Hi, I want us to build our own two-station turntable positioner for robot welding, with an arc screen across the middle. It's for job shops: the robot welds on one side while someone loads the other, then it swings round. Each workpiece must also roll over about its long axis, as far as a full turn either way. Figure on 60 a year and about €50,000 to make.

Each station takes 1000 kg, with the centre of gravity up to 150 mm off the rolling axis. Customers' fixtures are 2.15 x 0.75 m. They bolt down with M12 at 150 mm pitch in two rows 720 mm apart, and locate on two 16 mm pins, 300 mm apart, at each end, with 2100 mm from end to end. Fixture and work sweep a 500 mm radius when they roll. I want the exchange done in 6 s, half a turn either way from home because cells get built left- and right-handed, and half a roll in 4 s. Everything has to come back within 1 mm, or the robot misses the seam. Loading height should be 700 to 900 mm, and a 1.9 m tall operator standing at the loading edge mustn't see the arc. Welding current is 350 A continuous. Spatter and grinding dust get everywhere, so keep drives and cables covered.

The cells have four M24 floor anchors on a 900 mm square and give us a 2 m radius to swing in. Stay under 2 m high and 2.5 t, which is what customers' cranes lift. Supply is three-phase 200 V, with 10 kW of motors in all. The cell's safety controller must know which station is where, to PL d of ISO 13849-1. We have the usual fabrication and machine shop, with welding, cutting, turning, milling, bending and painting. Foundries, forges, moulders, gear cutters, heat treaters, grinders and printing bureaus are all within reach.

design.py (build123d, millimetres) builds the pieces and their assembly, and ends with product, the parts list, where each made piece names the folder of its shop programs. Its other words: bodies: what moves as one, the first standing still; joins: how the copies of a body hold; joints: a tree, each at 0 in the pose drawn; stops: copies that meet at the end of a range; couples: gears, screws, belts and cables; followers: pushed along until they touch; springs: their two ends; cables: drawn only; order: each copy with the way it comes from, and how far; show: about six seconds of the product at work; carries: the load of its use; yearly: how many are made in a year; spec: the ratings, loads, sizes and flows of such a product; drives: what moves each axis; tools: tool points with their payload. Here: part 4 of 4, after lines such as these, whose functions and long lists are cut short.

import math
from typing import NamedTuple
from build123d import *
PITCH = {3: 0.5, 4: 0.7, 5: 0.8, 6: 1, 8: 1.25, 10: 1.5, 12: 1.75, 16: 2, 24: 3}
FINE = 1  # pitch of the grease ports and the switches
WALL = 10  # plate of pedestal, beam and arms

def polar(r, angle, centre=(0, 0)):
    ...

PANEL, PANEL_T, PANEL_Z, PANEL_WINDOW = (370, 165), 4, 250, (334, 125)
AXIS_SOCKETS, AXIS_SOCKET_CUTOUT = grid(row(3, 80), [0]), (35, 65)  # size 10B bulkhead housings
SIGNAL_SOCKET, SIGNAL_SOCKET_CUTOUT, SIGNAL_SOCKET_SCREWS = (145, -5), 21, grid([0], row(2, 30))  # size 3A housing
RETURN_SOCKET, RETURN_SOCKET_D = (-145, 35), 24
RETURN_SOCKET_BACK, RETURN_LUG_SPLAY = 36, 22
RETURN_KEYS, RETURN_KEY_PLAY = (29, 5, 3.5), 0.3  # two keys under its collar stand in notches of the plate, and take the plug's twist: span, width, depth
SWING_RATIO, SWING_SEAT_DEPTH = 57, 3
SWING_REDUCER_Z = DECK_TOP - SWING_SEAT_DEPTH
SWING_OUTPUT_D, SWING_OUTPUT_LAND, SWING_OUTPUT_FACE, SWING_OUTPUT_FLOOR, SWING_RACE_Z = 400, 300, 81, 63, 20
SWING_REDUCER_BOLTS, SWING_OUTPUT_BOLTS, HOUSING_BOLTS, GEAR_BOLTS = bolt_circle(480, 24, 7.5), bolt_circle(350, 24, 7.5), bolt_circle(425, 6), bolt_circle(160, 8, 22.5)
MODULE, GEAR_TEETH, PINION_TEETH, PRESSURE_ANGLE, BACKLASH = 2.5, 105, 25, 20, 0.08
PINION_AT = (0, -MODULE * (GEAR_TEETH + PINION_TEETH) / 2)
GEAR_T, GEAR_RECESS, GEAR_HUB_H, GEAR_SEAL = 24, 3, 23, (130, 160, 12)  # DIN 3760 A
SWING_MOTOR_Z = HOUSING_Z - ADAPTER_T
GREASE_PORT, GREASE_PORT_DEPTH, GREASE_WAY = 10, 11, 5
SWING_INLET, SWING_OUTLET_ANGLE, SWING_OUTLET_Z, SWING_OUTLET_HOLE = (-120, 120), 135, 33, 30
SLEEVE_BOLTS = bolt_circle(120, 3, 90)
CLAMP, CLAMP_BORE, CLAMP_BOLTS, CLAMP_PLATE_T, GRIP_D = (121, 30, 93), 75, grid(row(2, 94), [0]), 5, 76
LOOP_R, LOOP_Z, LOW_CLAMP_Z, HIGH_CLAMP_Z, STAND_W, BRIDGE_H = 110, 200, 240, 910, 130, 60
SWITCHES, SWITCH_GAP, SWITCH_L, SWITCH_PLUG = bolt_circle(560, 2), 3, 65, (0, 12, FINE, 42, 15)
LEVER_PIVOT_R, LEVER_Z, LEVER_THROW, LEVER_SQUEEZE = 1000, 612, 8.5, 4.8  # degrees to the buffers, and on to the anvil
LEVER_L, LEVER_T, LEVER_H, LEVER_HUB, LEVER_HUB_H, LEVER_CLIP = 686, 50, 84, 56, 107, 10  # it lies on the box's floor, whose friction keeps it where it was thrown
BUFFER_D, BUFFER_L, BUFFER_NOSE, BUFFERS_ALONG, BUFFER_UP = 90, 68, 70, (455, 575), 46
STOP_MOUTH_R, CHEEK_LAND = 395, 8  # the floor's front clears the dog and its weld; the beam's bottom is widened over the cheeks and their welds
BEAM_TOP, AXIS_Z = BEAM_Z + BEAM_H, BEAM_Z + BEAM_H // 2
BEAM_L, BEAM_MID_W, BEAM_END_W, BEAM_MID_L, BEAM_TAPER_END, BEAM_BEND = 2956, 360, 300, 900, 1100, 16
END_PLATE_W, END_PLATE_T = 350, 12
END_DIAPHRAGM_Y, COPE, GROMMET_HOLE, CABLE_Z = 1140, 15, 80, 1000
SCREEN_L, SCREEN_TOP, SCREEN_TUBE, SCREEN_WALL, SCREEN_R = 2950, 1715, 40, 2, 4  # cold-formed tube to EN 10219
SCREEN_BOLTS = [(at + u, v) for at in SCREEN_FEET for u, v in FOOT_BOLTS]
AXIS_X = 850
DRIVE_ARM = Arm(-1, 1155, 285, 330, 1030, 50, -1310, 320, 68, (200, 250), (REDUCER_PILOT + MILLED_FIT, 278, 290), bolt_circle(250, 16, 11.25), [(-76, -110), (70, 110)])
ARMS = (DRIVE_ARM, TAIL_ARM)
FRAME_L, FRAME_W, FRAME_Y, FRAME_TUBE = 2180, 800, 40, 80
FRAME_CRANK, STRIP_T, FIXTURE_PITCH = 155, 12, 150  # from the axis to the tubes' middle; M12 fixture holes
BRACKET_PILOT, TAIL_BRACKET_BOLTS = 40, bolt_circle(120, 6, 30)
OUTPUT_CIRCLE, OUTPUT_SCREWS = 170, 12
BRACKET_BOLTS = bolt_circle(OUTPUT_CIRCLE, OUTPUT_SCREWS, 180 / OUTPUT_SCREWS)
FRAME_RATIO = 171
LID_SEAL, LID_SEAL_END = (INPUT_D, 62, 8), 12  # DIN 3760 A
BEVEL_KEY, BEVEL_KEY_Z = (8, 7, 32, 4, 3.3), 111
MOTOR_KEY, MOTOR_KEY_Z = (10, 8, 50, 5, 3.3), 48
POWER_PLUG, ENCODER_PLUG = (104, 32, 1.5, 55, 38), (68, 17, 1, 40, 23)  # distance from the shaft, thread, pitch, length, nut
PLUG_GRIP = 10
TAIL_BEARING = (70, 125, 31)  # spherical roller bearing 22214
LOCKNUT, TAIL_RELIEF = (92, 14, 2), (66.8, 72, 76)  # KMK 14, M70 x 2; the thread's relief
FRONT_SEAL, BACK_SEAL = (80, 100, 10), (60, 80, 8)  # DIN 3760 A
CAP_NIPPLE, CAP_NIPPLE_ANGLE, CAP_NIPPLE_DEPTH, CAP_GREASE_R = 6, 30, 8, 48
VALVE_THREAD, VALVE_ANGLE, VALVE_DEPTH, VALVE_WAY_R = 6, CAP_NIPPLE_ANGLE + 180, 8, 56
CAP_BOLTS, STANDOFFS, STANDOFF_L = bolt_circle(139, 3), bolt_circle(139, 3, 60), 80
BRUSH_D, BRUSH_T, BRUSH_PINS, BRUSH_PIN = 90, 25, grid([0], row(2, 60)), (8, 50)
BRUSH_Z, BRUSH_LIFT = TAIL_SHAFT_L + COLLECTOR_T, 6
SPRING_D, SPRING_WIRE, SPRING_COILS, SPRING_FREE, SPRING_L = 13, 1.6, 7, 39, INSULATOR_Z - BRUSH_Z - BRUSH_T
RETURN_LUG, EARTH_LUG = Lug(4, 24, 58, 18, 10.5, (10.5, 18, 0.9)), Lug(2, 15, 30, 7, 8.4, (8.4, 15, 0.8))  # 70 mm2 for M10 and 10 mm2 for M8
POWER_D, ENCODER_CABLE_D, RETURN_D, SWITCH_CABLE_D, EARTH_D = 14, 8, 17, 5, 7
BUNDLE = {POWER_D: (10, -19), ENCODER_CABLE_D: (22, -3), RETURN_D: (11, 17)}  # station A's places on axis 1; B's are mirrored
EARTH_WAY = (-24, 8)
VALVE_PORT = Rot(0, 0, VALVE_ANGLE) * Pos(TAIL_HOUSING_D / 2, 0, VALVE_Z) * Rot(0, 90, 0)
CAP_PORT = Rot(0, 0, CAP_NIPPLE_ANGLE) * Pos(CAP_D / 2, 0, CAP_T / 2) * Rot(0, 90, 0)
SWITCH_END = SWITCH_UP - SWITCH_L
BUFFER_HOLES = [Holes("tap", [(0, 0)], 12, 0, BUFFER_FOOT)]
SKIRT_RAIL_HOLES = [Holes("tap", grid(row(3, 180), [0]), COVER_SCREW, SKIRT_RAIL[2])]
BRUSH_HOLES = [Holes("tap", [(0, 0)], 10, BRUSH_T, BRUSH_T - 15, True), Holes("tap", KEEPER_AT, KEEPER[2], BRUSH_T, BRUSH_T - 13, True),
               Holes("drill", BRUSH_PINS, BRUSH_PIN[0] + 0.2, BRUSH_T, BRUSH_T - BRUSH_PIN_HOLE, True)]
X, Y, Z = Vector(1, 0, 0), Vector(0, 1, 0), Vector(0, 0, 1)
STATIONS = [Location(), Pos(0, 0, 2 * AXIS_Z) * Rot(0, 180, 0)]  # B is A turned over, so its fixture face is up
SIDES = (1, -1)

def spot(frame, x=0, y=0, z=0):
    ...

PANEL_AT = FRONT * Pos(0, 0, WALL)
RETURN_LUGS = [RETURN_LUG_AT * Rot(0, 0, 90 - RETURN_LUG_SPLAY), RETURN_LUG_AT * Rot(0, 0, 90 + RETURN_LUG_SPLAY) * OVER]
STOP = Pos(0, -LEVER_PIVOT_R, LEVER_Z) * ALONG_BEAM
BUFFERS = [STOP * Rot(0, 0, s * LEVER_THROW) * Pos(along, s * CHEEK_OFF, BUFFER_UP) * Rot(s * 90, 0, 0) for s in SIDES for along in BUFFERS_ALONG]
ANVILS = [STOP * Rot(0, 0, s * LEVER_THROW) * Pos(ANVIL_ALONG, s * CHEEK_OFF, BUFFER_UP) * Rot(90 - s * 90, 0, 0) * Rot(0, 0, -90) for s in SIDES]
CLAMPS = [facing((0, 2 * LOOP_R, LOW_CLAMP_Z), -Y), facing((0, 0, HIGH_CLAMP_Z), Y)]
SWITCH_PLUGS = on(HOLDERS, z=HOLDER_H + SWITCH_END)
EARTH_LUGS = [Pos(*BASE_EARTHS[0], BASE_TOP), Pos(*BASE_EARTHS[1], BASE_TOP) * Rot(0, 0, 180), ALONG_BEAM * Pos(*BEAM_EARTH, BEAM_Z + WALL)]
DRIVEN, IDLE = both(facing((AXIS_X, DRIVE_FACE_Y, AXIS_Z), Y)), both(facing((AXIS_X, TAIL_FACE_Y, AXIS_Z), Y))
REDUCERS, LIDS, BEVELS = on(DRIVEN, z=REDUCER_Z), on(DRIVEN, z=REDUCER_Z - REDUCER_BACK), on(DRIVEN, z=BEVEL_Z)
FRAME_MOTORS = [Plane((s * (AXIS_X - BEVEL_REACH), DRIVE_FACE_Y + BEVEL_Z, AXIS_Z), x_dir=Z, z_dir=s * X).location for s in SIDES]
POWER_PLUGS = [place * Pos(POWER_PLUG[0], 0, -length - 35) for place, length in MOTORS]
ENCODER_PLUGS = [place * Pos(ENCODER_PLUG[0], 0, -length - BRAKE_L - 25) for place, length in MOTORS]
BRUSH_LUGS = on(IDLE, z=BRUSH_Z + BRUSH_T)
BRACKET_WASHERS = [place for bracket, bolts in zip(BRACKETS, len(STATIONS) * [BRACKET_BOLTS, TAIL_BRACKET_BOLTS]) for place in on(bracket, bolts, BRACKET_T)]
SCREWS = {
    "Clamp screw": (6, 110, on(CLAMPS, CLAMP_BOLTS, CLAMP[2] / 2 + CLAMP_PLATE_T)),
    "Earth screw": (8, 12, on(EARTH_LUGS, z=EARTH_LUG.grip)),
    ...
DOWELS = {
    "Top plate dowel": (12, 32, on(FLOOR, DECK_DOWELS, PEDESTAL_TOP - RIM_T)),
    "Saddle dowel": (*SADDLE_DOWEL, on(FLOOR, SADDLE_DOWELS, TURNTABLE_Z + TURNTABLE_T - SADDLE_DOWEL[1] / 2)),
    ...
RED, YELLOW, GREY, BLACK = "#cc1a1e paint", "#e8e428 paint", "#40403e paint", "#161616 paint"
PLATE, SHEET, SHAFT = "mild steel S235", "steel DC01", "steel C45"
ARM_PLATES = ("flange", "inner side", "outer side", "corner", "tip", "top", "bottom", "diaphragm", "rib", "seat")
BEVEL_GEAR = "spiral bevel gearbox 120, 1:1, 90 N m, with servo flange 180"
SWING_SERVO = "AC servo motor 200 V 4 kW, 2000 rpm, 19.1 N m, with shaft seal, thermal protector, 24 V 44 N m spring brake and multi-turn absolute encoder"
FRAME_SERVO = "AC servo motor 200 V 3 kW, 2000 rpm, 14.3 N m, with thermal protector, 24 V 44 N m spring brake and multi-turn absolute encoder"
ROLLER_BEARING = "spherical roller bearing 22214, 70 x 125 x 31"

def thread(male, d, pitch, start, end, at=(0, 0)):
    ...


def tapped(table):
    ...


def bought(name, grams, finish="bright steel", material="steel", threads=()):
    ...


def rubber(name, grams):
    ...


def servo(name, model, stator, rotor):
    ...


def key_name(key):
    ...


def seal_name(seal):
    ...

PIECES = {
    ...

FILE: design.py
    "Gearbox input": bought(BEVEL_GEAR, 1500),
    "Gearbox output": bought(BEVEL_GEAR, 900),
    **servo("Swing", SWING_SERVO, 15000, 7000),
    **servo("Frame", FRAME_SERVO, 12000, 5500),
    "Power plug": bought("keyed motor power plug, 4 + 4 poles, 600 V 70 A", 180, "nickel", "zinc", [thread(False, *POWER_PLUG[1:3], 0, -PLUG_GRIP - 1)]),
    "Encoder plug": bought("keyed encoder plug M17, 9 poles", 40, "nickel", "zinc", [thread(False, *ENCODER_PLUG[1:3], 0, -PLUG_GRIP - 1)]),
    "Axis socket": bought("heavy-duty connector, bulkhead housing 10B with insert, 6 x 40 A 500 V + 12 x 10 A + PE", 260, YELLOW, "aluminium"),
    "Signal socket": bought("heavy-duty connector, bulkhead housing 3A with insert, 7 x 10 A + PE", 45, YELLOW, "zinc"),
    "Return socket": bought("insulated welding panel socket 70-95, 500 A, with two keys against turning", 170, "#e8e428 plastic", "brass",
                            [thread(True, RETURN_SOCKET_D, 1.5, -RETURN_KEYS[2], -RETURN_SOCKET_BACK), thread(True, 10, PITCH[10], -RETURN_SOCKET_BACK, -RETURN_SOCKET_BACK - 21)]),
    "Socket nut": bought("insulating panel nut M24x1.5", 4, "black plastic", "PA6", [thread(False, RETURN_SOCKET_D, 1.5, 0, 6)]),
    "Cable lug": bought("compression cable lug 70 mm2, M10", 60, "tin", "copper"),
    "Earth lug": bought("compression cable lug 10 mm2, M8", 5, "tin", "copper"),
    "Earth lock washer": bought("toothed lock washer DIN 6798 A 8.4", 0.7, "zinc steel", "spring steel"),  # drawn flat and without teeth
    "Lug lock washer": bought("toothed lock washer DIN 6798 A 10.5", 1.2, "zinc steel", "spring steel"),  # likewise
    "Station switch": bought("fail-safe inductive switch M18x1, flush, 24 V, two self-tested OSSD outputs, PL d, on from 1 to 5 mm, M12 connector, with lock nut", 70, "nickel", "brass",
                             [thread(True, 18, FINE, 0, SWITCH_END), thread(True, *SWITCH_PLUG[1:3], SWITCH_END, SWITCH_END - PLUG_GRIP)]),
    "Switch plug": bought("keyed sensor plug M12, 4 poles, moulded on its lead", 15, "nickel", "zinc", [thread(False, *SWITCH_PLUG[1:3], 0, -PLUG_GRIP - 1)]),
    "Air grommet": rubber("blind rubber grommet 12 x 4", 1),
    "Zero plug": rubber("push-in rubber plug for a 12 mm hole", 3),
    "Arm plug": rubber("push-in rubber plug for an 8 mm hole", 1),
    "Drum plug": rubber("push-in rubber plug for a 30 mm hole", 9),
    "Drum brush": bought("strip brush 20 x 3, PA6 bristles in a steel channel, bent to a ring of 606 outside", 250, "black plastic", "PA6"),
    "Screen strip": rubber("silicone rubber strip 2950 x 30 x 3, black", 310),
    "Skirt rail": bought("steel fixing rail for a welding curtain, 400 x 30 x 5, with three M5 threads, to weld on", 470, RED, PLATE, tapped(SKIRT_RAIL_HOLES)),
    "Tail skirt": rubber("opaque welding curtain of silicone-coated glass cloth, 908 x 570 x 2, with steel eyelets", 1350),
    "Drive skirt": rubber("opaque welding curtain of silicone-coated glass cloth, 908 x 570 x 2, with one corner cut out and steel eyelets", 1200),
    "Cable grip": rubber("slit multi-cable clamp insert 76 x 30, seven ways", 170),
    "Clamp half": bought("half of a pipe clamp DIN 3015-1, group 7, 75 mm", 70, "green plastic", "PP"),
    "Clamp plate": bought("cover plate for a pipe clamp DIN 3015-1, group 7", 140, "zinc steel"),
    "Diaphragm grommet": rubber("rubber grommet 80 x 68 x 10", 35),
    "Stop buffer": bought("crane buffer 90 x 68, co-polyester elastomer, 49 stroke, 2300 J, 100 kN, with M12 steel insert", 400, "black rubber", "rubber",
                          tapped(BUFFER_HOLES)),
    "Input seal": rubber(seal_name(GEAR_SEAL), 150),
    "Adapter seal": rubber(seal_name(LID_SEAL), 28),
    "Front seal": rubber(seal_name(FRONT_SEAL), 60),
    "Back seal": rubber(seal_name(BACK_SEAL), 38),
    "Grease nipple": bought("grease nipple M10x1, DIN 71412 A, straight", 6, "zinc steel", "zinc steel", [thread(True, GREASE_PORT, FINE, 0, -5.5)]),
    "Bearing nipple": bought("grease nipple M6, DIN 71412 A, straight", 3, "zinc steel", "zinc steel", [thread(True, CAP_NIPPLE, PITCH[CAP_NIPPLE], 0, -5.5)]),
    "Relief valve": bought("grease relief valve M6, opens at 0.1 bar", 3, "zinc steel", "zinc steel", [thread(True, VALVE_THREAD, PITCH[VALVE_THREAD], 0, -5.5)]),
    "Grease plug": bought("taper screw plug DIN906 M10x1, steel, hexagon socket 5", 3.9, threads=[thread(True, GREASE_PORT, FINE, 0, -8)]),
    "Motor key": bought(key_name(MOTOR_KEY), 30, material=SHAFT),
    "Gearbox key": bought(key_name(BEVEL_KEY), 13, material=SHAFT),
    "Tail bearing inner": bought(ROLLER_BEARING, 950),

    "Tail bearing outer": bought(ROLLER_BEARING, 600),
    "Locknut": bought("bearing locknut KMK 14, M70x2, with built-in locking insert", 280, threads=[thread(False, TAIL_BEARING[0], LOCKNUT[2], 0, LOCKNUT[1])]),
    "Brush": bought("copper-graphite earthing brush 90 x 25, 500 A, with M10 insert", 750, "copper", "copper", tapped(BRUSH_HOLES)),
    "Standoff": bought("male-female hexagon standoff M6 x 80 + 10, 10 across flats, steel", 52, "zinc steel",
                       threads=[thread(True, 6, PITCH[6], 0, -10), thread(False, 6, PITCH[6], STANDOFF_L, STANDOFF_L - 12)]),
}


def batch(name, count=1, k=0, skip=0):
    """The names of the k-th lot of count copies."""
    return [f"{name}-{skip + k * count + i + 1}" for i in range(count)]


def one(name, k=0):
    return f"{name}-{k + 1}"


def put(copies, way=None, travel=0, path=None):
    step = {"put": [copies] if isinstance(copies, str) else copies}
    if path:
        return {**step, "path": [list(move) for move in path]}
    return {**step, "from": list(way), "travel": travel} if way else step


def fasten(name, way, lots=1, k=0):
    _, length, places = {**SCREWS, **DOWELS}[name]
    return put(batch(name, len(places) // lots, k), way, length + 20)


def group(name, *steps):
    return {"group": name, "steps": list(steps)}


def copies_in(steps):
    return [c for step in steps for c in (copies_in(step["steps"]) if "group" in step else step["put"]) if c[0] != "@"]


def pairs(firsts, seconds, how="weld"):
    return [[a, b, how] for a in ([firsts] if isinstance(firsts, str) else firsts) for b in ([seconds] if isinstance(seconds, str) else seconds)]


def motor_copies(name, k=0):
    return [one(f"{name} motor {part}", k) for part in ("stator", "rotor", "brake", "encoder")]


def reducer_copies(name, k=0):
    return [one(f"{name} {part}", k) for part in ("case", "output", "input")]


def clamp_steps(k, way):
    inner, outer = batch("Clamp half", 2, k)
    return [put(inner, way, 20), put(one("Cable grip", k), way, 60), put(outer, way, 60), put(one("Clamp plate", k), way, 20),
            put(batch("Clamp screw", 2, k), path=[way * 115, Z * 60, -way * 60, Z * 300])]


def buffer_steps(k):
    """A buffer goes in through the middle of the box's mouth."""
    foot, middle = spot(BUFFERS[k]), spot(BUFFERS[k], z=BUFFER_L / 2)
    return [put(one("Stop buffer", k), path=[-X * middle.X, Y * (BUFFER_D / 2 + WALL - STOP_MOUTH_R - middle.Y), -Z * 130]),
            fasten("Buffer screw", (foot - middle).normalized(), len(BUFFERS), k)]


PEDESTAL_WALLS = ["Pedestal front-1", "Pedestal back-1", *batch("Pedestal side", 2)]
BEAM_SIDES, DIAPHRAGMS = batch("Beam side", 2), batch("Middle diaphragm", 2) + batch("End diaphragm", 2)
SCREEN_POSTS = ["Screen end post-1", "Screen middle post-1", "Screen end post-2"]
STOP_WALLS = [*batch("Stop cheek", 2), "Stop back-1"]

BASE_STEPS = [
    put("Base plate-1"), put(batch("Foot pad", 4), -Z, 30), put("Cable stand-1", Z, 30), put(PEDESTAL_WALLS[:2], Z, 30), put(PEDESTAL_WALLS[2:], Z, 530), put("Pedestal rim-1", Z, 30),
    fasten("Top plate dowel", Z), *clamp_steps(0, -Y),
    put(batch("Earth lug", 2), Z, 20), put(batch("Earth lock washer", 2), Z, 20), put(batch("Earth screw", 2), Z, 30),
    group("connectors", put("Connector plate-1"), put(batch("Axis socket", 3) + ["Signal socket-1", "Return socket-1", "Air grommet-1"], X, 70),
          fasten("Socket screw", X), fasten("Signal socket screw", X), put("Socket nut-1", -X, 70)),
    put("@connectors", X, 80), put(batch("Cover screw", 6), X, 30), put("Cable lug-1", -X, 40), put("Cable lug-2", -X, 40), put("Lug lock washer-1", -X, 30), put("Lug nut-1", -X, 30),
    group("swing motor", put(motor_copies("Swing")), put("Motor key-1", X, 30), put("Pinion-1", Z, 90), put("End washer-1", Z, 20), put("End screw-1", Z, 40)),
    group("motor adapter", put("Motor adapter-1"), put("Face O-ring-1", Z, 20), put("Motor O-ring-1", -Z, 20)),
    group("drive housing", put("Drive housing-1"), put("Input seal-1", Z, 80), put("Housing O-ring-1", Z, 30), put("Grease nipple-1", -Z, 30)),
    group("gear", put("Centre gear-1"), put("Gear O-ring-1", Z, 20)),
    group("swing reducer", put(reducer_copies("Swing reducer")), put("Grease plug-1", (*polar(1, SWING_OUTLET_ANGLE), 0), 30), put("@gear", -Z, 30), fasten("Centre gear screw", -Z),
          put("Cable sleeve-1", Z, 210), fasten("Sleeve screw", Z)),
    *(step for k in range(len(SWITCHES)) for step in (group(f"lead {k + 1}", put(one("Station switch", k)), put(one("Switch plug", k), -Z, 30)),
                                                      group(f"switch {k + 1}", put(one("Switch holder", k)), put(f"@lead {k + 1}", Z, 90)))),
    group("swing unit", put("Top plate-1"), put(["Drum-1", "Stop dog-1"], Z, 40), put("@swing reducer", Z, 210), fasten("Swing reducer screw", Z),
          put("@switch 1", -Z, 110), put("@switch 2", -Z, 110), fasten("Holder screw", -Z), put("@drive housing", -Z, 100), fasten("Housing screw", -Z),
          put("@motor adapter", -Z, 30), fasten("Motor adapter screw", -Z), put("@swing motor", -Z, 100), fasten("Motor screw", -Z, 3), put(["Power plug-1", "Encoder plug-1"], -Z, 60)),
    put("@swing unit", Z, 520), fasten("Top plate screw", Z),
    fasten("Top plate eye screw", Z), put("Zero plug-1", Z, 30), put("Drum plug-1", (*polar(1, SWING_OUTLET_ANGLE), 0), 30), put("Drum brush-1", Z, 30),
]
BEAM_STEPS = [
    group("turntable", put("Turntable-1"), fasten("Saddle dowel", Z)), put("@turntable", Z, 100), fasten("Turntable screw", Z), put("Switch flag-1", Z, 60),
    group("beam top", put("Beam top-1"), put(batch("Lifting bar", 2), -Z, 30)),
    group("beam", put("Beam bottom-1"), put(DIAPHRAGMS, Z, 30), put("Beam side-1", X, 60), put("Beam side-2", -X, 60), put("Cable bridge-1", Z, 240), put("@beam top", Z, 60),
          put("Beam end-1", -Y, 30), put("Beam end-2", Y, 30), put(["Drive pad-1", "Tail pad-1"], X, 60), put(["Drive pad-2", "Tail pad-2"], -X, 60),
          put("Saddle-1", -Z, 30), put(batch("Gusset", 2), X, 140), put(batch("Gusset", 2, 1), -X, 140), put(STOP_WALLS[:2], -Z, 30), put(batch("Stop anvil", 2), -Z, 100),
          put(STOP_WALLS[2], -Y, 30), put("Stop floor-1", -Z, 30), put(batch("Skirt rail", 4), -Z, 30), *(step for k in range(len(BUFFERS)) for step in buffer_steps(k)),
          put("Stop lever-1", path=[Y * 655, -Z * 130]), put("Stop post-1", -Z, 150), fasten("Post screw", -Z),
          *clamp_steps(1, Y), *(put(one("Diaphragm grommet", k), path=[way * Y * 160, Z * 200]) for k, way in enumerate((1, -1, 1, -1)))),
    put("@beam", Z, 60), fasten("Saddle screw", Z), put("Earth lug-3", Z, 20), put("Earth lock washer-3", Z, 20), put("Earth screw-3", Z, 30),
]
# The welds are MAG fillets, the dog's of throat 10; the drum and the screen's sheets are stitched.
# Every seat and bolted face of a weldment is cut after welding and stress relief; that heat and the beads are left out
JOINS = [
    *pairs("Base plate-1", [*batch("Foot pad", 4), "Cable stand-1", *PEDESTAL_WALLS]), *pairs(PEDESTAL_WALLS[:2], PEDESTAL_WALLS[2:]), *pairs("Pedestal rim-1", PEDESTAL_WALLS),
    *pairs("Top plate-1", ["Drum-1", "Stop dog-1"]), *pairs("Turntable-1", batch("Saddle dowel", 2), "press"),
    *pairs("Pedestal rim-1", batch("Top plate dowel", 2), "press"), *pairs("Drive housing-1", "Input seal-1", "press"), *pairs("Connector plate-1", "Air grommet-1", "snap"),
    *(join for k in range(len(CLAMPS)) for join in pairs(batch("Clamp half", 2, k), one("Cable grip", k), "clamp")),
    *[[plate, one("Diaphragm grommet", k), "snap"] for k, plate in enumerate(DIAPHRAGMS)],
    *pairs(["Beam bottom-1", "Stop floor-1"], STOP_WALLS), *[[one("Stop cheek", k), one("Stop anvil", k), "weld"] for k in range(len(ANVILS))], *pairs("Beam top-1", batch("Lifting bar", 2)),
    *pairs(BEAM_SIDES, ["Beam bottom-1", "Beam top-1", "Cable bridge-1", *DIAPHRAGMS, *batch("Beam end", 2)]), *pairs("Beam bottom-1", ["Saddle-1", *DIAPHRAGMS]),
    *pairs(batch("Beam end", 2), ["Beam bottom-1", "Beam top-1"]), *pairs("Saddle-1", batch("Gusset", 4)),
    *pairs(["Screen sill-1", "Screen rail-1"], SCREEN_POSTS + batch("Screen sheet", 2)), *pairs("Screen sill-1", batch("Screen foot", 4)),
    *pairs("Screen sheet-1", SCREEN_POSTS[:2]), *pairs("Screen sheet-2", SCREEN_POSTS[1:]),
    *pairs("Beam bottom-1", batch("Skirt rail", 3)), *pairs("Stop floor-1", "Skirt rail-4"), *pairs("Screen sill-1", "Screen strip-1", "glue"), *pairs("Drum-1", "Drum brush-1", "glue"),
    *pairs("Drum-1", "Drum plug-1", "press"), *pairs("Top plate-1", "Zero plug-1", "press"),
]
BODIES = {  # the tail bearings float with the frames' heat; that has no joint
    "stop lever": ["Stop lever-1"],
    "centre gear": ["Swing reducer input-1", "Centre gear-1", "Gear O-ring-1", *batch("Centre gear screw", len(GEAR_BOLTS))],
    "swing rotor": ["Swing motor rotor-1", "Motor key-1", "Pinion-1", "End washer-1", "End screw-1"],
}
JOINTS = [
    {"name": "swing", "type": "hinge", "on": "base", "moves": "beam", "at": [0, 0, SWING_REDUCER_Z + SWING_RACE_Z], "axis": [0, 0, 1], "range": [-185, 185]},
    {"name": "centre gear", "type": "hinge", "on": "base", "moves": "centre gear", "at": [0, 0, SWING_REDUCER_Z], "axis": [0, 0, 1]},
    {"name": "swing rotor", "type": "hinge", "on": "base", "moves": "swing rotor", "at": [*PINION_AT, SWING_MOTOR_Z], "axis": [0, 0, 1]},
    {"name": "stop lever", "type": "hinge", "on": "beam", "moves": "stop lever", "at": list(spot(STOP, z=LEVER_HUB_H / 2)), "axis": [0, 0, 1], "range": [-LEVER_THROW, LEVER_THROW]},
]
COUPLES = [
    {"follows": "centre gear", "drive": "swing", "ratio": SWING_RATIO, "between": ["Swing reducer input-1", "Swing reducer output-1"], "unit": True},
    {"follows": "swing rotor", "drive": "centre gear", "ratio": -GEAR_TEETH / PINION_TEETH, "between": ["Pinion-1", "Centre gear-1"]},
]
# 19.1 N m x 239 x 0.75 on axis 1, 14.3 N m x 171 x 0.8 on axes 2 and 3; the amplifiers limit the peaks.
# A brake stop gives up to 12 kN m on axis 1 and 7.5 kN m on the others, within what the reducers bear in an emergency.
DRIVES = [{"joint": "swing", "by": ["Swing motor stator-1", "Swing motor rotor-1"], "rated": 3400, "peak": 7500, "speed": 50, "brake": True}]
FOLLOWERS = [{"joint": "stop lever", "between": ["Stop lever-1", "Stop dog-1"], "pushed": True}]
STOPS = [{"joint": "stop lever", "at": s * LEVER_THROW, "between": ["Stop lever-1", batch("Stop buffer", len(BUFFERS_ALONG), k)[-1]]} for k, s in enumerate(SIDES)]
PAYLOAD = 1000  # kg a station
STATION_BOLTS = len(BRACKET_WASHERS) // len(STATIONS)
TOOLS, SPRINGS, FRAME_STEPS = [], [], []

for k, (label, s) in enumerate(zip("AB", SIDES)):
    out, up = s * X, s * Z
    for e, (end, arm) in enumerate(zip(("Drive", "Tail"), ARMS)):
        flange, inner, outer, corner, tip, top, bottom, diaphragm, rib, seat = (one(f"{end} arm {plate}", k) for plate in ARM_PLATES)
        inward, b = -arm.out * Y, 2 * k + e
        plate, shelf, bracket_ribs = one("Tail bracket plate" if e else "Bracket plate", k), one("Bracket shelf", b), batch("Bracket rib", 2, b)
        washers, bolts = (batch(name, len(TAIL_BRACKET_BOLTS if e else BRACKET_BOLTS), skip=k * STATION_BOLTS + e * len(BRACKET_BOLTS)) for name in ("Bracket washer", "Bracket screw"))
        JOINS += [*pairs([inner, outer], [flange, top, bottom, diaphragm, rib]), *pairs([top, bottom], [flange, tip]), *pairs(corner, [outer, tip]), *pairs(inner, [tip, seat]),
                  *pairs(diaphragm, bottom), *pairs(rib, top), *pairs(one(f"{end} pad", k), [BEAM_SIDES[k], "Beam top-1", "Beam bottom-1"]),
                  *pairs(one(f"{end} pad", k), batch("Arm dowel", 2, 2 * e + k), "press"), *pairs(plate, shelf), *pairs([plate, shelf], bracket_ribs),
                  *pairs(one("Tail shaft" if e else "Drive flange", k), batch("Bracket dowel", 2, b), "press"), *pairs(one("Frame pad", b), batch("Shelf dowel" if e else "Ceramic dowel", 2, k), "press" if e else "glue"),
                  *pairs(one("Short rail", b), [*batch("Long rail", 2, k), one("Short strip", b), one("Frame pad", b)]), *pairs(one("Long rail", b), one("Long strip", b))]
        welding = [put(inner), put(seat, inward, 40), put(bottom, -inward, 30), put(diaphragm, Z, 320), put(outer, -inward, 30), put(tip, out, 30), put(corner, Z, 350),
                   put(flange, -out, 30), put(top, Z, 50), put(rib, Z, 30)]
        if arm is DRIVE_ARM:
            BEAM_STEPS += [
                group(f"adapter {label}", put(one("Reducer adapter", k)), put(one("Adapter O-ring", k), Y, 20), put(one("Adapter seal", k), -Y, 50),
                      put([one("Grease nipple", k + 1), one("Grease plug", k + 1)], -Y, 30)),
                # The dowel is pressed while the case's mouth is open, so that an anvil backs the output and spares its bearings.
                group(f"reducer {label}", put(reducer_copies("Frame reducer", k)), fasten("Drive flange dowel", Y, 2, k), put(f"@adapter {label}", -Y, 30),
                      fasten("Reducer adapter screw", -Y, 2, k)),
                group(f"gearbox {label}", put(reducer_copies("Gearbox", k)), put(one("Gearbox key", k), -out, 160)),
                group(f"motor {label}", put(motor_copies("Frame", k)), put(one("Motor key", k + 1), Z, 120))]
            fitting = [put(f"@reducer {label}", Y, 130), fasten("Frame reducer screw", Y, 2, k), put(f"@gearbox {label}", -Y, 290), fasten("Gearbox screw", -Y, 2, k),
                       put(f"@motor {label}", path=[-out * 85, -Z * 320]), fasten("Motor screw", -out, 3, k + 1), put([one("Power plug", k + 1), one("Encoder plug", k + 1)], -out, 60),
                       put(one("Arm plug", k), Y, 20), put(one("Drive flange", k), Y, 40), fasten("Drive flange screw", Y, 2, k)]
        else:
            port, vent = IDLE[k] * CAP_PORT, IDLE[k] * VALVE_PORT
            BEAM_STEPS += [
                group(f"cap {label}", put(one("Tail cap", k)), put(one("Back seal", k), -Y, 40)),
                group(f"brush {label}", put(one("Brush", k)), put(one("Cable lug", k + 2), Y, 20), put(one("Lug lock washer", k + 1), Y, 20), fasten("Lug screw", Y, 2, k)),
                group(f"brush gear {label}", put(one("Insulator", k)), fasten("Brush pin", -Y, 2, k), put(batch("Brush spring", 2, k), -Y, 50), put(f"@brush {label}", -Y, 50),
                      put(one("Keeper screw", k), Y, 60)),
                group(f"tail unit {label}", put(one("Tail housing", k)), put(one("Relief valve", k), spot(vent, z=1) - spot(vent), 20), put(one("Tail liner", k), Y, 70),
                      put(one("Front seal", k), -Y, 30), put(one("Tail shaft", k), -Y, 110),
                      put([one("Tail bearing inner", k), one("Tail bearing outer", k)], Y, 90), put(one("Locknut", k), Y, 60), put(f"@cap {label}", Y, 50), fasten("Tail cap screw", Y, 2, k),
                      put(one("Collector", k), Y, 30), fasten("Collector screw", Y, 2, k), put(batch("Standoff", 3, k), Y, 50), put(f"@brush gear {label}", Y, 70),
                      put(batch("Insulator washer", 3, k), Y, 20), fasten("Insulator screw", Y, 2, k))]
            fitting = [put(f"@tail unit {label}", -Y, 190), put(batch("Tail bush", 6, k), -Y, 40), put(batch("Tail washer", 6, k), -Y, 40), fasten("Tail housing screw", -Y, 2, k),
                       put(one("Bearing nipple", k), spot(port, z=1) - spot(port), 20)]
        BEAM_STEPS += [
            group(f"{end.lower()} bracket {label}", put(plate), put(shelf, inward, 30), put(bracket_ribs, up, 40)),
            group(f"{end.lower()} arm {label}", *welding, *fitting, fasten("Bracket dowel", inward, 4, b), put(f"@{end.lower()} bracket {label}", inward, 40),
                  put(washers, inward, 20), put(bolts, inward, 60)),
            put(one(f"{end} arm shim", k), out, 30), put(f"@{end.lower()} arm {label}", out, 150), fasten("Arm screw", out, 4, 2 * e + k), fasten("Arm dowel", out, 4, 2 * e + k),
            fasten("Arm eye screw", Z, 4, 2 * e + k), fasten("Arm tip screw", out, 4, 2 * e + k)]
    frame_parts = [batch(name, 2, k) for name in ("Long rail", "Short rail", "Long strip", "Short strip", "Frame pad")]
    FRAME_STEPS += [
        group(f"frame {label}", put(frame_parts[0]), put(frame_parts[1], up, 100), put(frame_parts[2], -up, 30), put(frame_parts[3], -up, 30), put(frame_parts[4], up, 30),
              put([one("Frame insulator", k), one("Frame shim", k)], up, 20)),
        put(f"@frame {label}", path=[-up * 10, out * 700]), put(batch("Shelf bush", 8, k), up, 40), put(batch("Shelf washer", 8, k), up, 20), fasten("Shelf screw", up, 2, k),
        fasten("Ceramic dowel", up, 2, k), fasten("Shelf dowel", up, 2, k)]
    JOINS += [*pairs(BEAM_SIDES[k], batch("Gusset", 2, k)), *pairs(one("Tail housing", k), one("Front seal", k), "press"), *pairs(one("Tail cap", k), one("Back seal", k), "press"),
              *pairs(one("Reducer adapter", k), one("Adapter seal", k), "press"), *pairs(one("Drive arm inner side", k), one("Arm plug", k), "press"),
              *pairs(one("Insulator", k), batch("Brush pin", 2, k), "press"), *pairs(one("Frame reducer output", k), one("Drive flange dowel", k), "press")]
    frame, gear, rotor, brush = (f"{body} {label}" for body in ("frame", "input", "rotor", "brush"))
    BODIES[frame] = [*sum(frame_parts, []), *(one(name, k) for name in ("Frame reducer output", "Drive flange", "Drive flange dowel", "Tail shaft", "Tail bearing inner", "Locknut", "Collector",
                                                                       "Bracket plate", "Tail bracket plate", "Frame insulator", "Frame shim")),
                     *(c for name, count in (("Drive flange screw", OUTPUT_SCREWS), ("Collector screw", 3), ("Bracket shelf", 2), ("Bracket rib", 4), ("Bracket screw", STATION_BOLTS), ("Bracket washer", STATION_BOLTS),
                                             ("Bracket dowel", 4), ("Shelf screw", 8), ("Shelf bush", 8), ("Shelf washer", 8), ("Ceramic dowel", 2), ("Shelf dowel", 2)) for c in batch(name, count, k))]
    BODIES[gear] = [one("Frame reducer input", k), one("Gearbox output", k), one("Gearbox key", k)]
    BODIES[rotor] = [one("Frame motor rotor", k), one("Gearbox input", k), one("Motor key", k + 1)]
    BODIES[brush] = [one("Brush", k), one("Cable lug", k + 2), one("Lug lock washer", k + 1), one("Lug screw", k), one("Keeper screw", k)]
    JOINTS += [{"name": frame, "type": "hinge", "on": "beam", "moves": frame, "at": list(REDUCERS[k].position), "axis": [0, 1, 0], "range": [-360, 360]},
               {"name": gear, "type": "hinge", "on": "beam", "moves": gear, "at": list(LIDS[k].position), "axis": [0, 1, 0]},
               {"name": rotor, "type": "hinge", "on": "beam", "moves": rotor, "at": list(FRAME_MOTORS[k].position), "axis": list(out)},
               {"name": brush, "type": "slide", "on": "beam", "moves": brush, "at": list(BRUSH_LUGS[k].position), "axis": [0, 1, 0], "range": [0, BRUSH_LIFT]}]
    STOPS += [{"joint": brush, "at": at, "between": [one("Brush", k), other]} for at, other in ((0, one("Collector", k)), (BRUSH_LIFT, one("Brush pin", 2 * k)))]
    SPRINGS += [{"copy": name, "from": ["beam", list(spot(BRUSH_LUGS[k], *pin, SPRING_L))], "to": [brush, list(spot(BRUSH_LUGS[k], *pin))]} for name, pin in zip(batch("Brush spring", 2, k), BRUSH_PINS)]
    COUPLES += [{"follows": gear, "drive": frame, "ratio": FRAME_RATIO, "between": [one("Frame reducer input", k), one("Frame reducer output", k)], "unit": True},
                {"follows": rotor, "drive": gear, "ratio": 1, "between": [one("Gearbox input", k), one("Gearbox output", k)], "unit": True}]
    DRIVES.append({"joint": frame, "by": [one("Frame motor stator", k), one("Frame motor rotor", k)], "rated": 1950, "peak": 3900, "speed": 70, "brake": True})
    TOOLS.append({"on": one("Long strip", 2 * k), "at": [s * AXIS_X, FRAME_Y, AXIS_Z + s * (FRAME_CRANK - FRAME_TUBE / 2 - STRIP_T)], "payload_kg": PAYLOAD})

CLOSING_STEPS = [
    put(["Middle cover-1", *batch("End cover", 2), *batch("Arm cover", 8)], Z, 30), put(batch("Cover screw", 50, skip=22), Z, 30),
    put(batch("Hatch cover", 2), -Y, 80), put(batch("Cover screw", 12, skip=72), -Y, 30), put(batch("Hatch cover", 2, 1), Y, 100), put(batch("Cover screw", 12, skip=84), Y, 30),
    put(batch("Motor cover", 2), -Z, 30), put(batch("Cover screw", 16, skip=96), -Z, 30),
    put(["Tail skirt-1", "Drive skirt-1"], X, 30), put(batch("Cover screw", 12, skip=112), X, 30),
    group("screen", put("Screen sill-1"), put(batch("Screen foot", 4), -Z, 20), put(SCREEN_POSTS, Z, 60), put("Screen rail-1", Z, 60), put(batch("Screen sheet", 2), X, 40), put("Screen strip-1", X, 20)),
    put("@screen", Z, 40), put(batch("Screen screw", len(SCREEN_BOLTS)), path=[Z * 70, -X * 60]),
]
PEDESTAL_STEPS = [put("Side cover-1", -Y, 120), put(batch("Cover screw", 8, skip=6), -Y, 30), put("Side cover-2", Y, 120), put(batch("Cover screw", 8, skip=14), Y, 30)]
MOVING = {copy for copies in BODIES.values() for copy in copies}
TURNING = ["Swing reducer output-1", "Cable sleeve-1", *batch("Sleeve screw", len(SLEEVE_BOLTS))]
BODIES = {"base": ["Base plate-1"], "beam": [*TURNING, *(c for c in copies_in(BEAM_STEPS + CLOSING_STEPS) if c not in MOVING)], **BODIES}


def lay(body, d, *corners):
    """Points and directions of a cable that runs straight from corner to corner, and bends round each; a fourth number is that corner's radius."""
    corners, radii = zip(*[(Vector(x, y, z), radius[0] if radius else 3.4 * d) for x, y, z, *radius in corners])
    ways = [(b - a).normalized() for a, b in zip(corners, corners[1:])]
    points = [(corners[0], ways[0])]
    for corner, radius, before, after in zip(corners[1:], radii[1:], ways, ways[1:]):
        lead = radius * math.tan(math.radians(before.get_angle(after)) / 2)
        points += [(corner - before * lead, before), (corner + after * lead, after)]
    return [[body, list(p), list(way)] for p, way in points + [(corners[-1], ways[-1])]]


def cable(d, finish, *runs):
    return {"d": d, "finish": finish, "through": [point for body, *corners in runs for point in lay(body, d, *corners)]}


def socket_run(k, y, back=100):
    """Straight back from the insert of the k-th axis socket."""
    return [spot(PANEL_AT, AXIS_SOCKETS[k][0], y, z) for z in (PANEL_T - 22, -back)]


def lug_run(frame, size=RETURN_LUG, out=110):
    return [spot(frame, x, 0, size.high) for x in (size.length, size.length + out)]


def riser(x, y, level):
    """From a level above the lower clamp down through it and round the loop, and on from under the upper clamp."""
    far, r = 2 * LOOP_R - y, LOOP_R - y
    return [(x, far, level), (x, far, LOOP_Z - r, r - 5), (x, y, LOOP_Z - r, r - 5), (x, y, LOOP_Z)], (x, y, HIGH_CLAMP_Z - CLAMP[1])


# Rails, all from the controller's cabinet, which has a breaker for each; its two-channel stop circuit cuts the drives and sets the brakes:
#   3 x 200 V from amplifier 1, 22 A rated and 55 A peak -> axis socket 1 -> 4 x 4 mm2 -> swing motor
#   3 x 200 V from amplifiers 2 and 3, 17 A rated and 42 A peak -> axis sockets 2 and 3 -> 4 x 4 mm2 up axis 1 -> frame motors A and B
#   24 V, 1 A a brake, from the brake relays -> a screened 2 x 1 mm2 pair in each motor's power cable; its fourth core earths the motor
#   protective earth, axis socket 3 -> 10 mm2 -> base plate -> 10 mm2 up axis 1 -> beam, and by bare flanges the arms
#   5 V, 0.2 A an encoder, and its serial data with the winding's thermal protector, from each amplifier -> the socket's signal poles -> encoder cable
#   24 V, 0.1 A from the safety controller -> signal socket -> the two station switches, whose two outputs each go to a pair of its inputs
#   welding return, 350 A steady and 460 A at 60% -> return socket -> 70 mm2 up axis 1 -> each brush -> collector, tail shaft, bracket and frame, all insulated from the arms
# All seven cables up axis 1 are robot torsion cables for 180 degrees a metre, and hang free for 1.06 m between their clamps.
CABLES = [
    cable(POWER_D, "orange rubber", ("base", *socket_run(0, -18), (270, -145, 62), (POWER_PLUG[0], PINION_AT[1], 62), spot(POWER_PLUGS[0], z=-POWER_PLUG[3]))),
    cable(ENCODER_CABLE_D, "green rubber", ("base", socket_run(0, 18)[0], (200, -80, 268), (200, -80, 70), (ENCODER_PLUG[0], PINION_AT[1], 70), spot(ENCODER_PLUGS[0], z=-ENCODER_PLUG[3]))),
]
for k, s in enumerate(SIDES):
    low, high = riser(s * BUNDLE[POWER_D][0], BUNDLE[POWER_D][1], 350 + 20 * k)
    socket, turn = socket_run(k + 1, -18)
    CABLES.append(cable(POWER_D, "orange rubber", ("base", socket, turn, (turn.X, turn.Y, low[0][2]), *low),
                        ("beam", high, (*high[:2], CABLE_Z - 12), (high[0], DRIVE_ARM.root - 25, CABLE_Z - 12), (s * 260, DRIVE_ARM.root - 25, CABLE_Z - 12),
                         spot(POWER_PLUGS[k + 1], z=-POWER_PLUG[3] - 70), spot(POWER_PLUGS[k + 1], z=-POWER_PLUG[3]))))
    low, high = riser(s * BUNDLE[ENCODER_CABLE_D][0], BUNDLE[ENCODER_CABLE_D][1], 330 + 100 * k)
    socket, turn = socket_run(k + 1, 18, 60)
    CABLES.append(cable(ENCODER_CABLE_D, "green rubber", ("base", socket, turn, (turn.X, turn.Y, low[0][2]), *low),
                        ("beam", high, (*high[:2], CABLE_Z + 10), (high[0], DRIVE_ARM.root + 25, CABLE_Z + 10), (s * 260, DRIVE_ARM.root + 25, CABLE_Z),
                         spot(ENCODER_PLUGS[k + 1], z=-ENCODER_PLUG[3] - 50), spot(ENCODER_PLUGS[k + 1], z=-ENCODER_PLUG[3]))))
    stud, brush = lug_run(RETURN_LUGS[k], out=80 + 30 * k), lug_run(BRUSH_LUGS[k])
    low, high = riser(s * BUNDLE[RETURN_D][0], BUNDLE[RETURN_D][1], stud[1].Z)
    CABLES.append(cable(RETURN_D, "black rubber", ("base", *stud, *low),
                        ("beam", high, (*high[:2], CABLE_Z), (high[0], brush[1].Y, CABLE_Z), (s * 300, brush[1].Y, AXIS_Z), brush[0])))
    drop, pole = (335 - 12 * k, SIGNAL_SOCKET[0]), SIGNAL_SOCKET[1] + 4 * s
    CABLES.append(cable(SWITCH_CABLE_D, "grey rubber", ("base", spot(SWITCH_PLUGS[k], z=-SWITCH_PLUG[3]), (*SWITCHES[k], 490 - 25 * k), (*drop, 490 - 25 * k),
                                                        (*drop, PANEL_Z + pole), spot(PANEL_AT, SIGNAL_SOCKET[0], pole, PANEL_T - 12))))
feed, bond, beam_bond = (lug_run(place, EARTH_LUG, out) for place, out in zip(EARTH_LUGS, (50, 50, 60)))
pole = spot(PANEL_AT, AXIS_SOCKETS[2][0] + 12, 12, PANEL_T - 22)
low, high = riser(*EARTH_WAY, 300)
CABLES += [cable(EARTH_D, "#9acd32 rubber", ("base", *feed, (feed[1].X, feed[1].Y, pole.Z), (feed[1].X, pole.Y, pole.Z), pole)),
           cable(EARTH_D, "#9acd32 rubber", ("base", *bond, (bond[1].X, bond[1].Y, low[0][2]), *low),
                 ("beam", high, (*EARTH_WAY, HIGH_CLAMP_Z + 45), (beam_bond[1].X, beam_bond[1].Y, HIGH_CLAMP_Z + 45), *beam_bond[::-1]))]

product = {  # it stands by itself; the four M24 anchors that hold it in use are left out
    "name": "Three-axis two-station H-frame welding positioner with screen, 1000 kg",
    "yearly": 60,
    "pieces": PIECES,
    "bodies": BODIES,
    "joins": JOINS,
    "joints": JOINTS,
    "couples": COUPLES,
    "followers": FOLLOWERS,
    "stops": STOPS,
    "springs": SPRINGS,
    "drives": DRIVES,
    "tools": TOOLS,
    "carries": [{"on": batch("Long strip", 2, k), "newtons": round(9.81 * PAYLOAD)} for k in range(len(STATIONS))],
    "cables": CABLES,
    "order": BASE_STEPS + BEAM_STEPS + FRAME_STEPS + PEDESTAL_STEPS + CLOSING_STEPS,
    "show": [{"move": {"frame A": -180, "frame B": 90}, "seconds": 2}, {"move": {"frame B": 0}, "seconds": 1}, {"move": {"swing": 180}, "seconds": 3},
             {"move": {"frame A": -360, "frame B": -45}, "seconds": 2}],
    "spec": {"size": [2 * (AXIS_X + FRAME_W / 2), BEAM_L + 2 * END_PLATE_T, SCREEN_TOP], "volts": 200, "watts": 10000,
             "grams": 2255000},
}
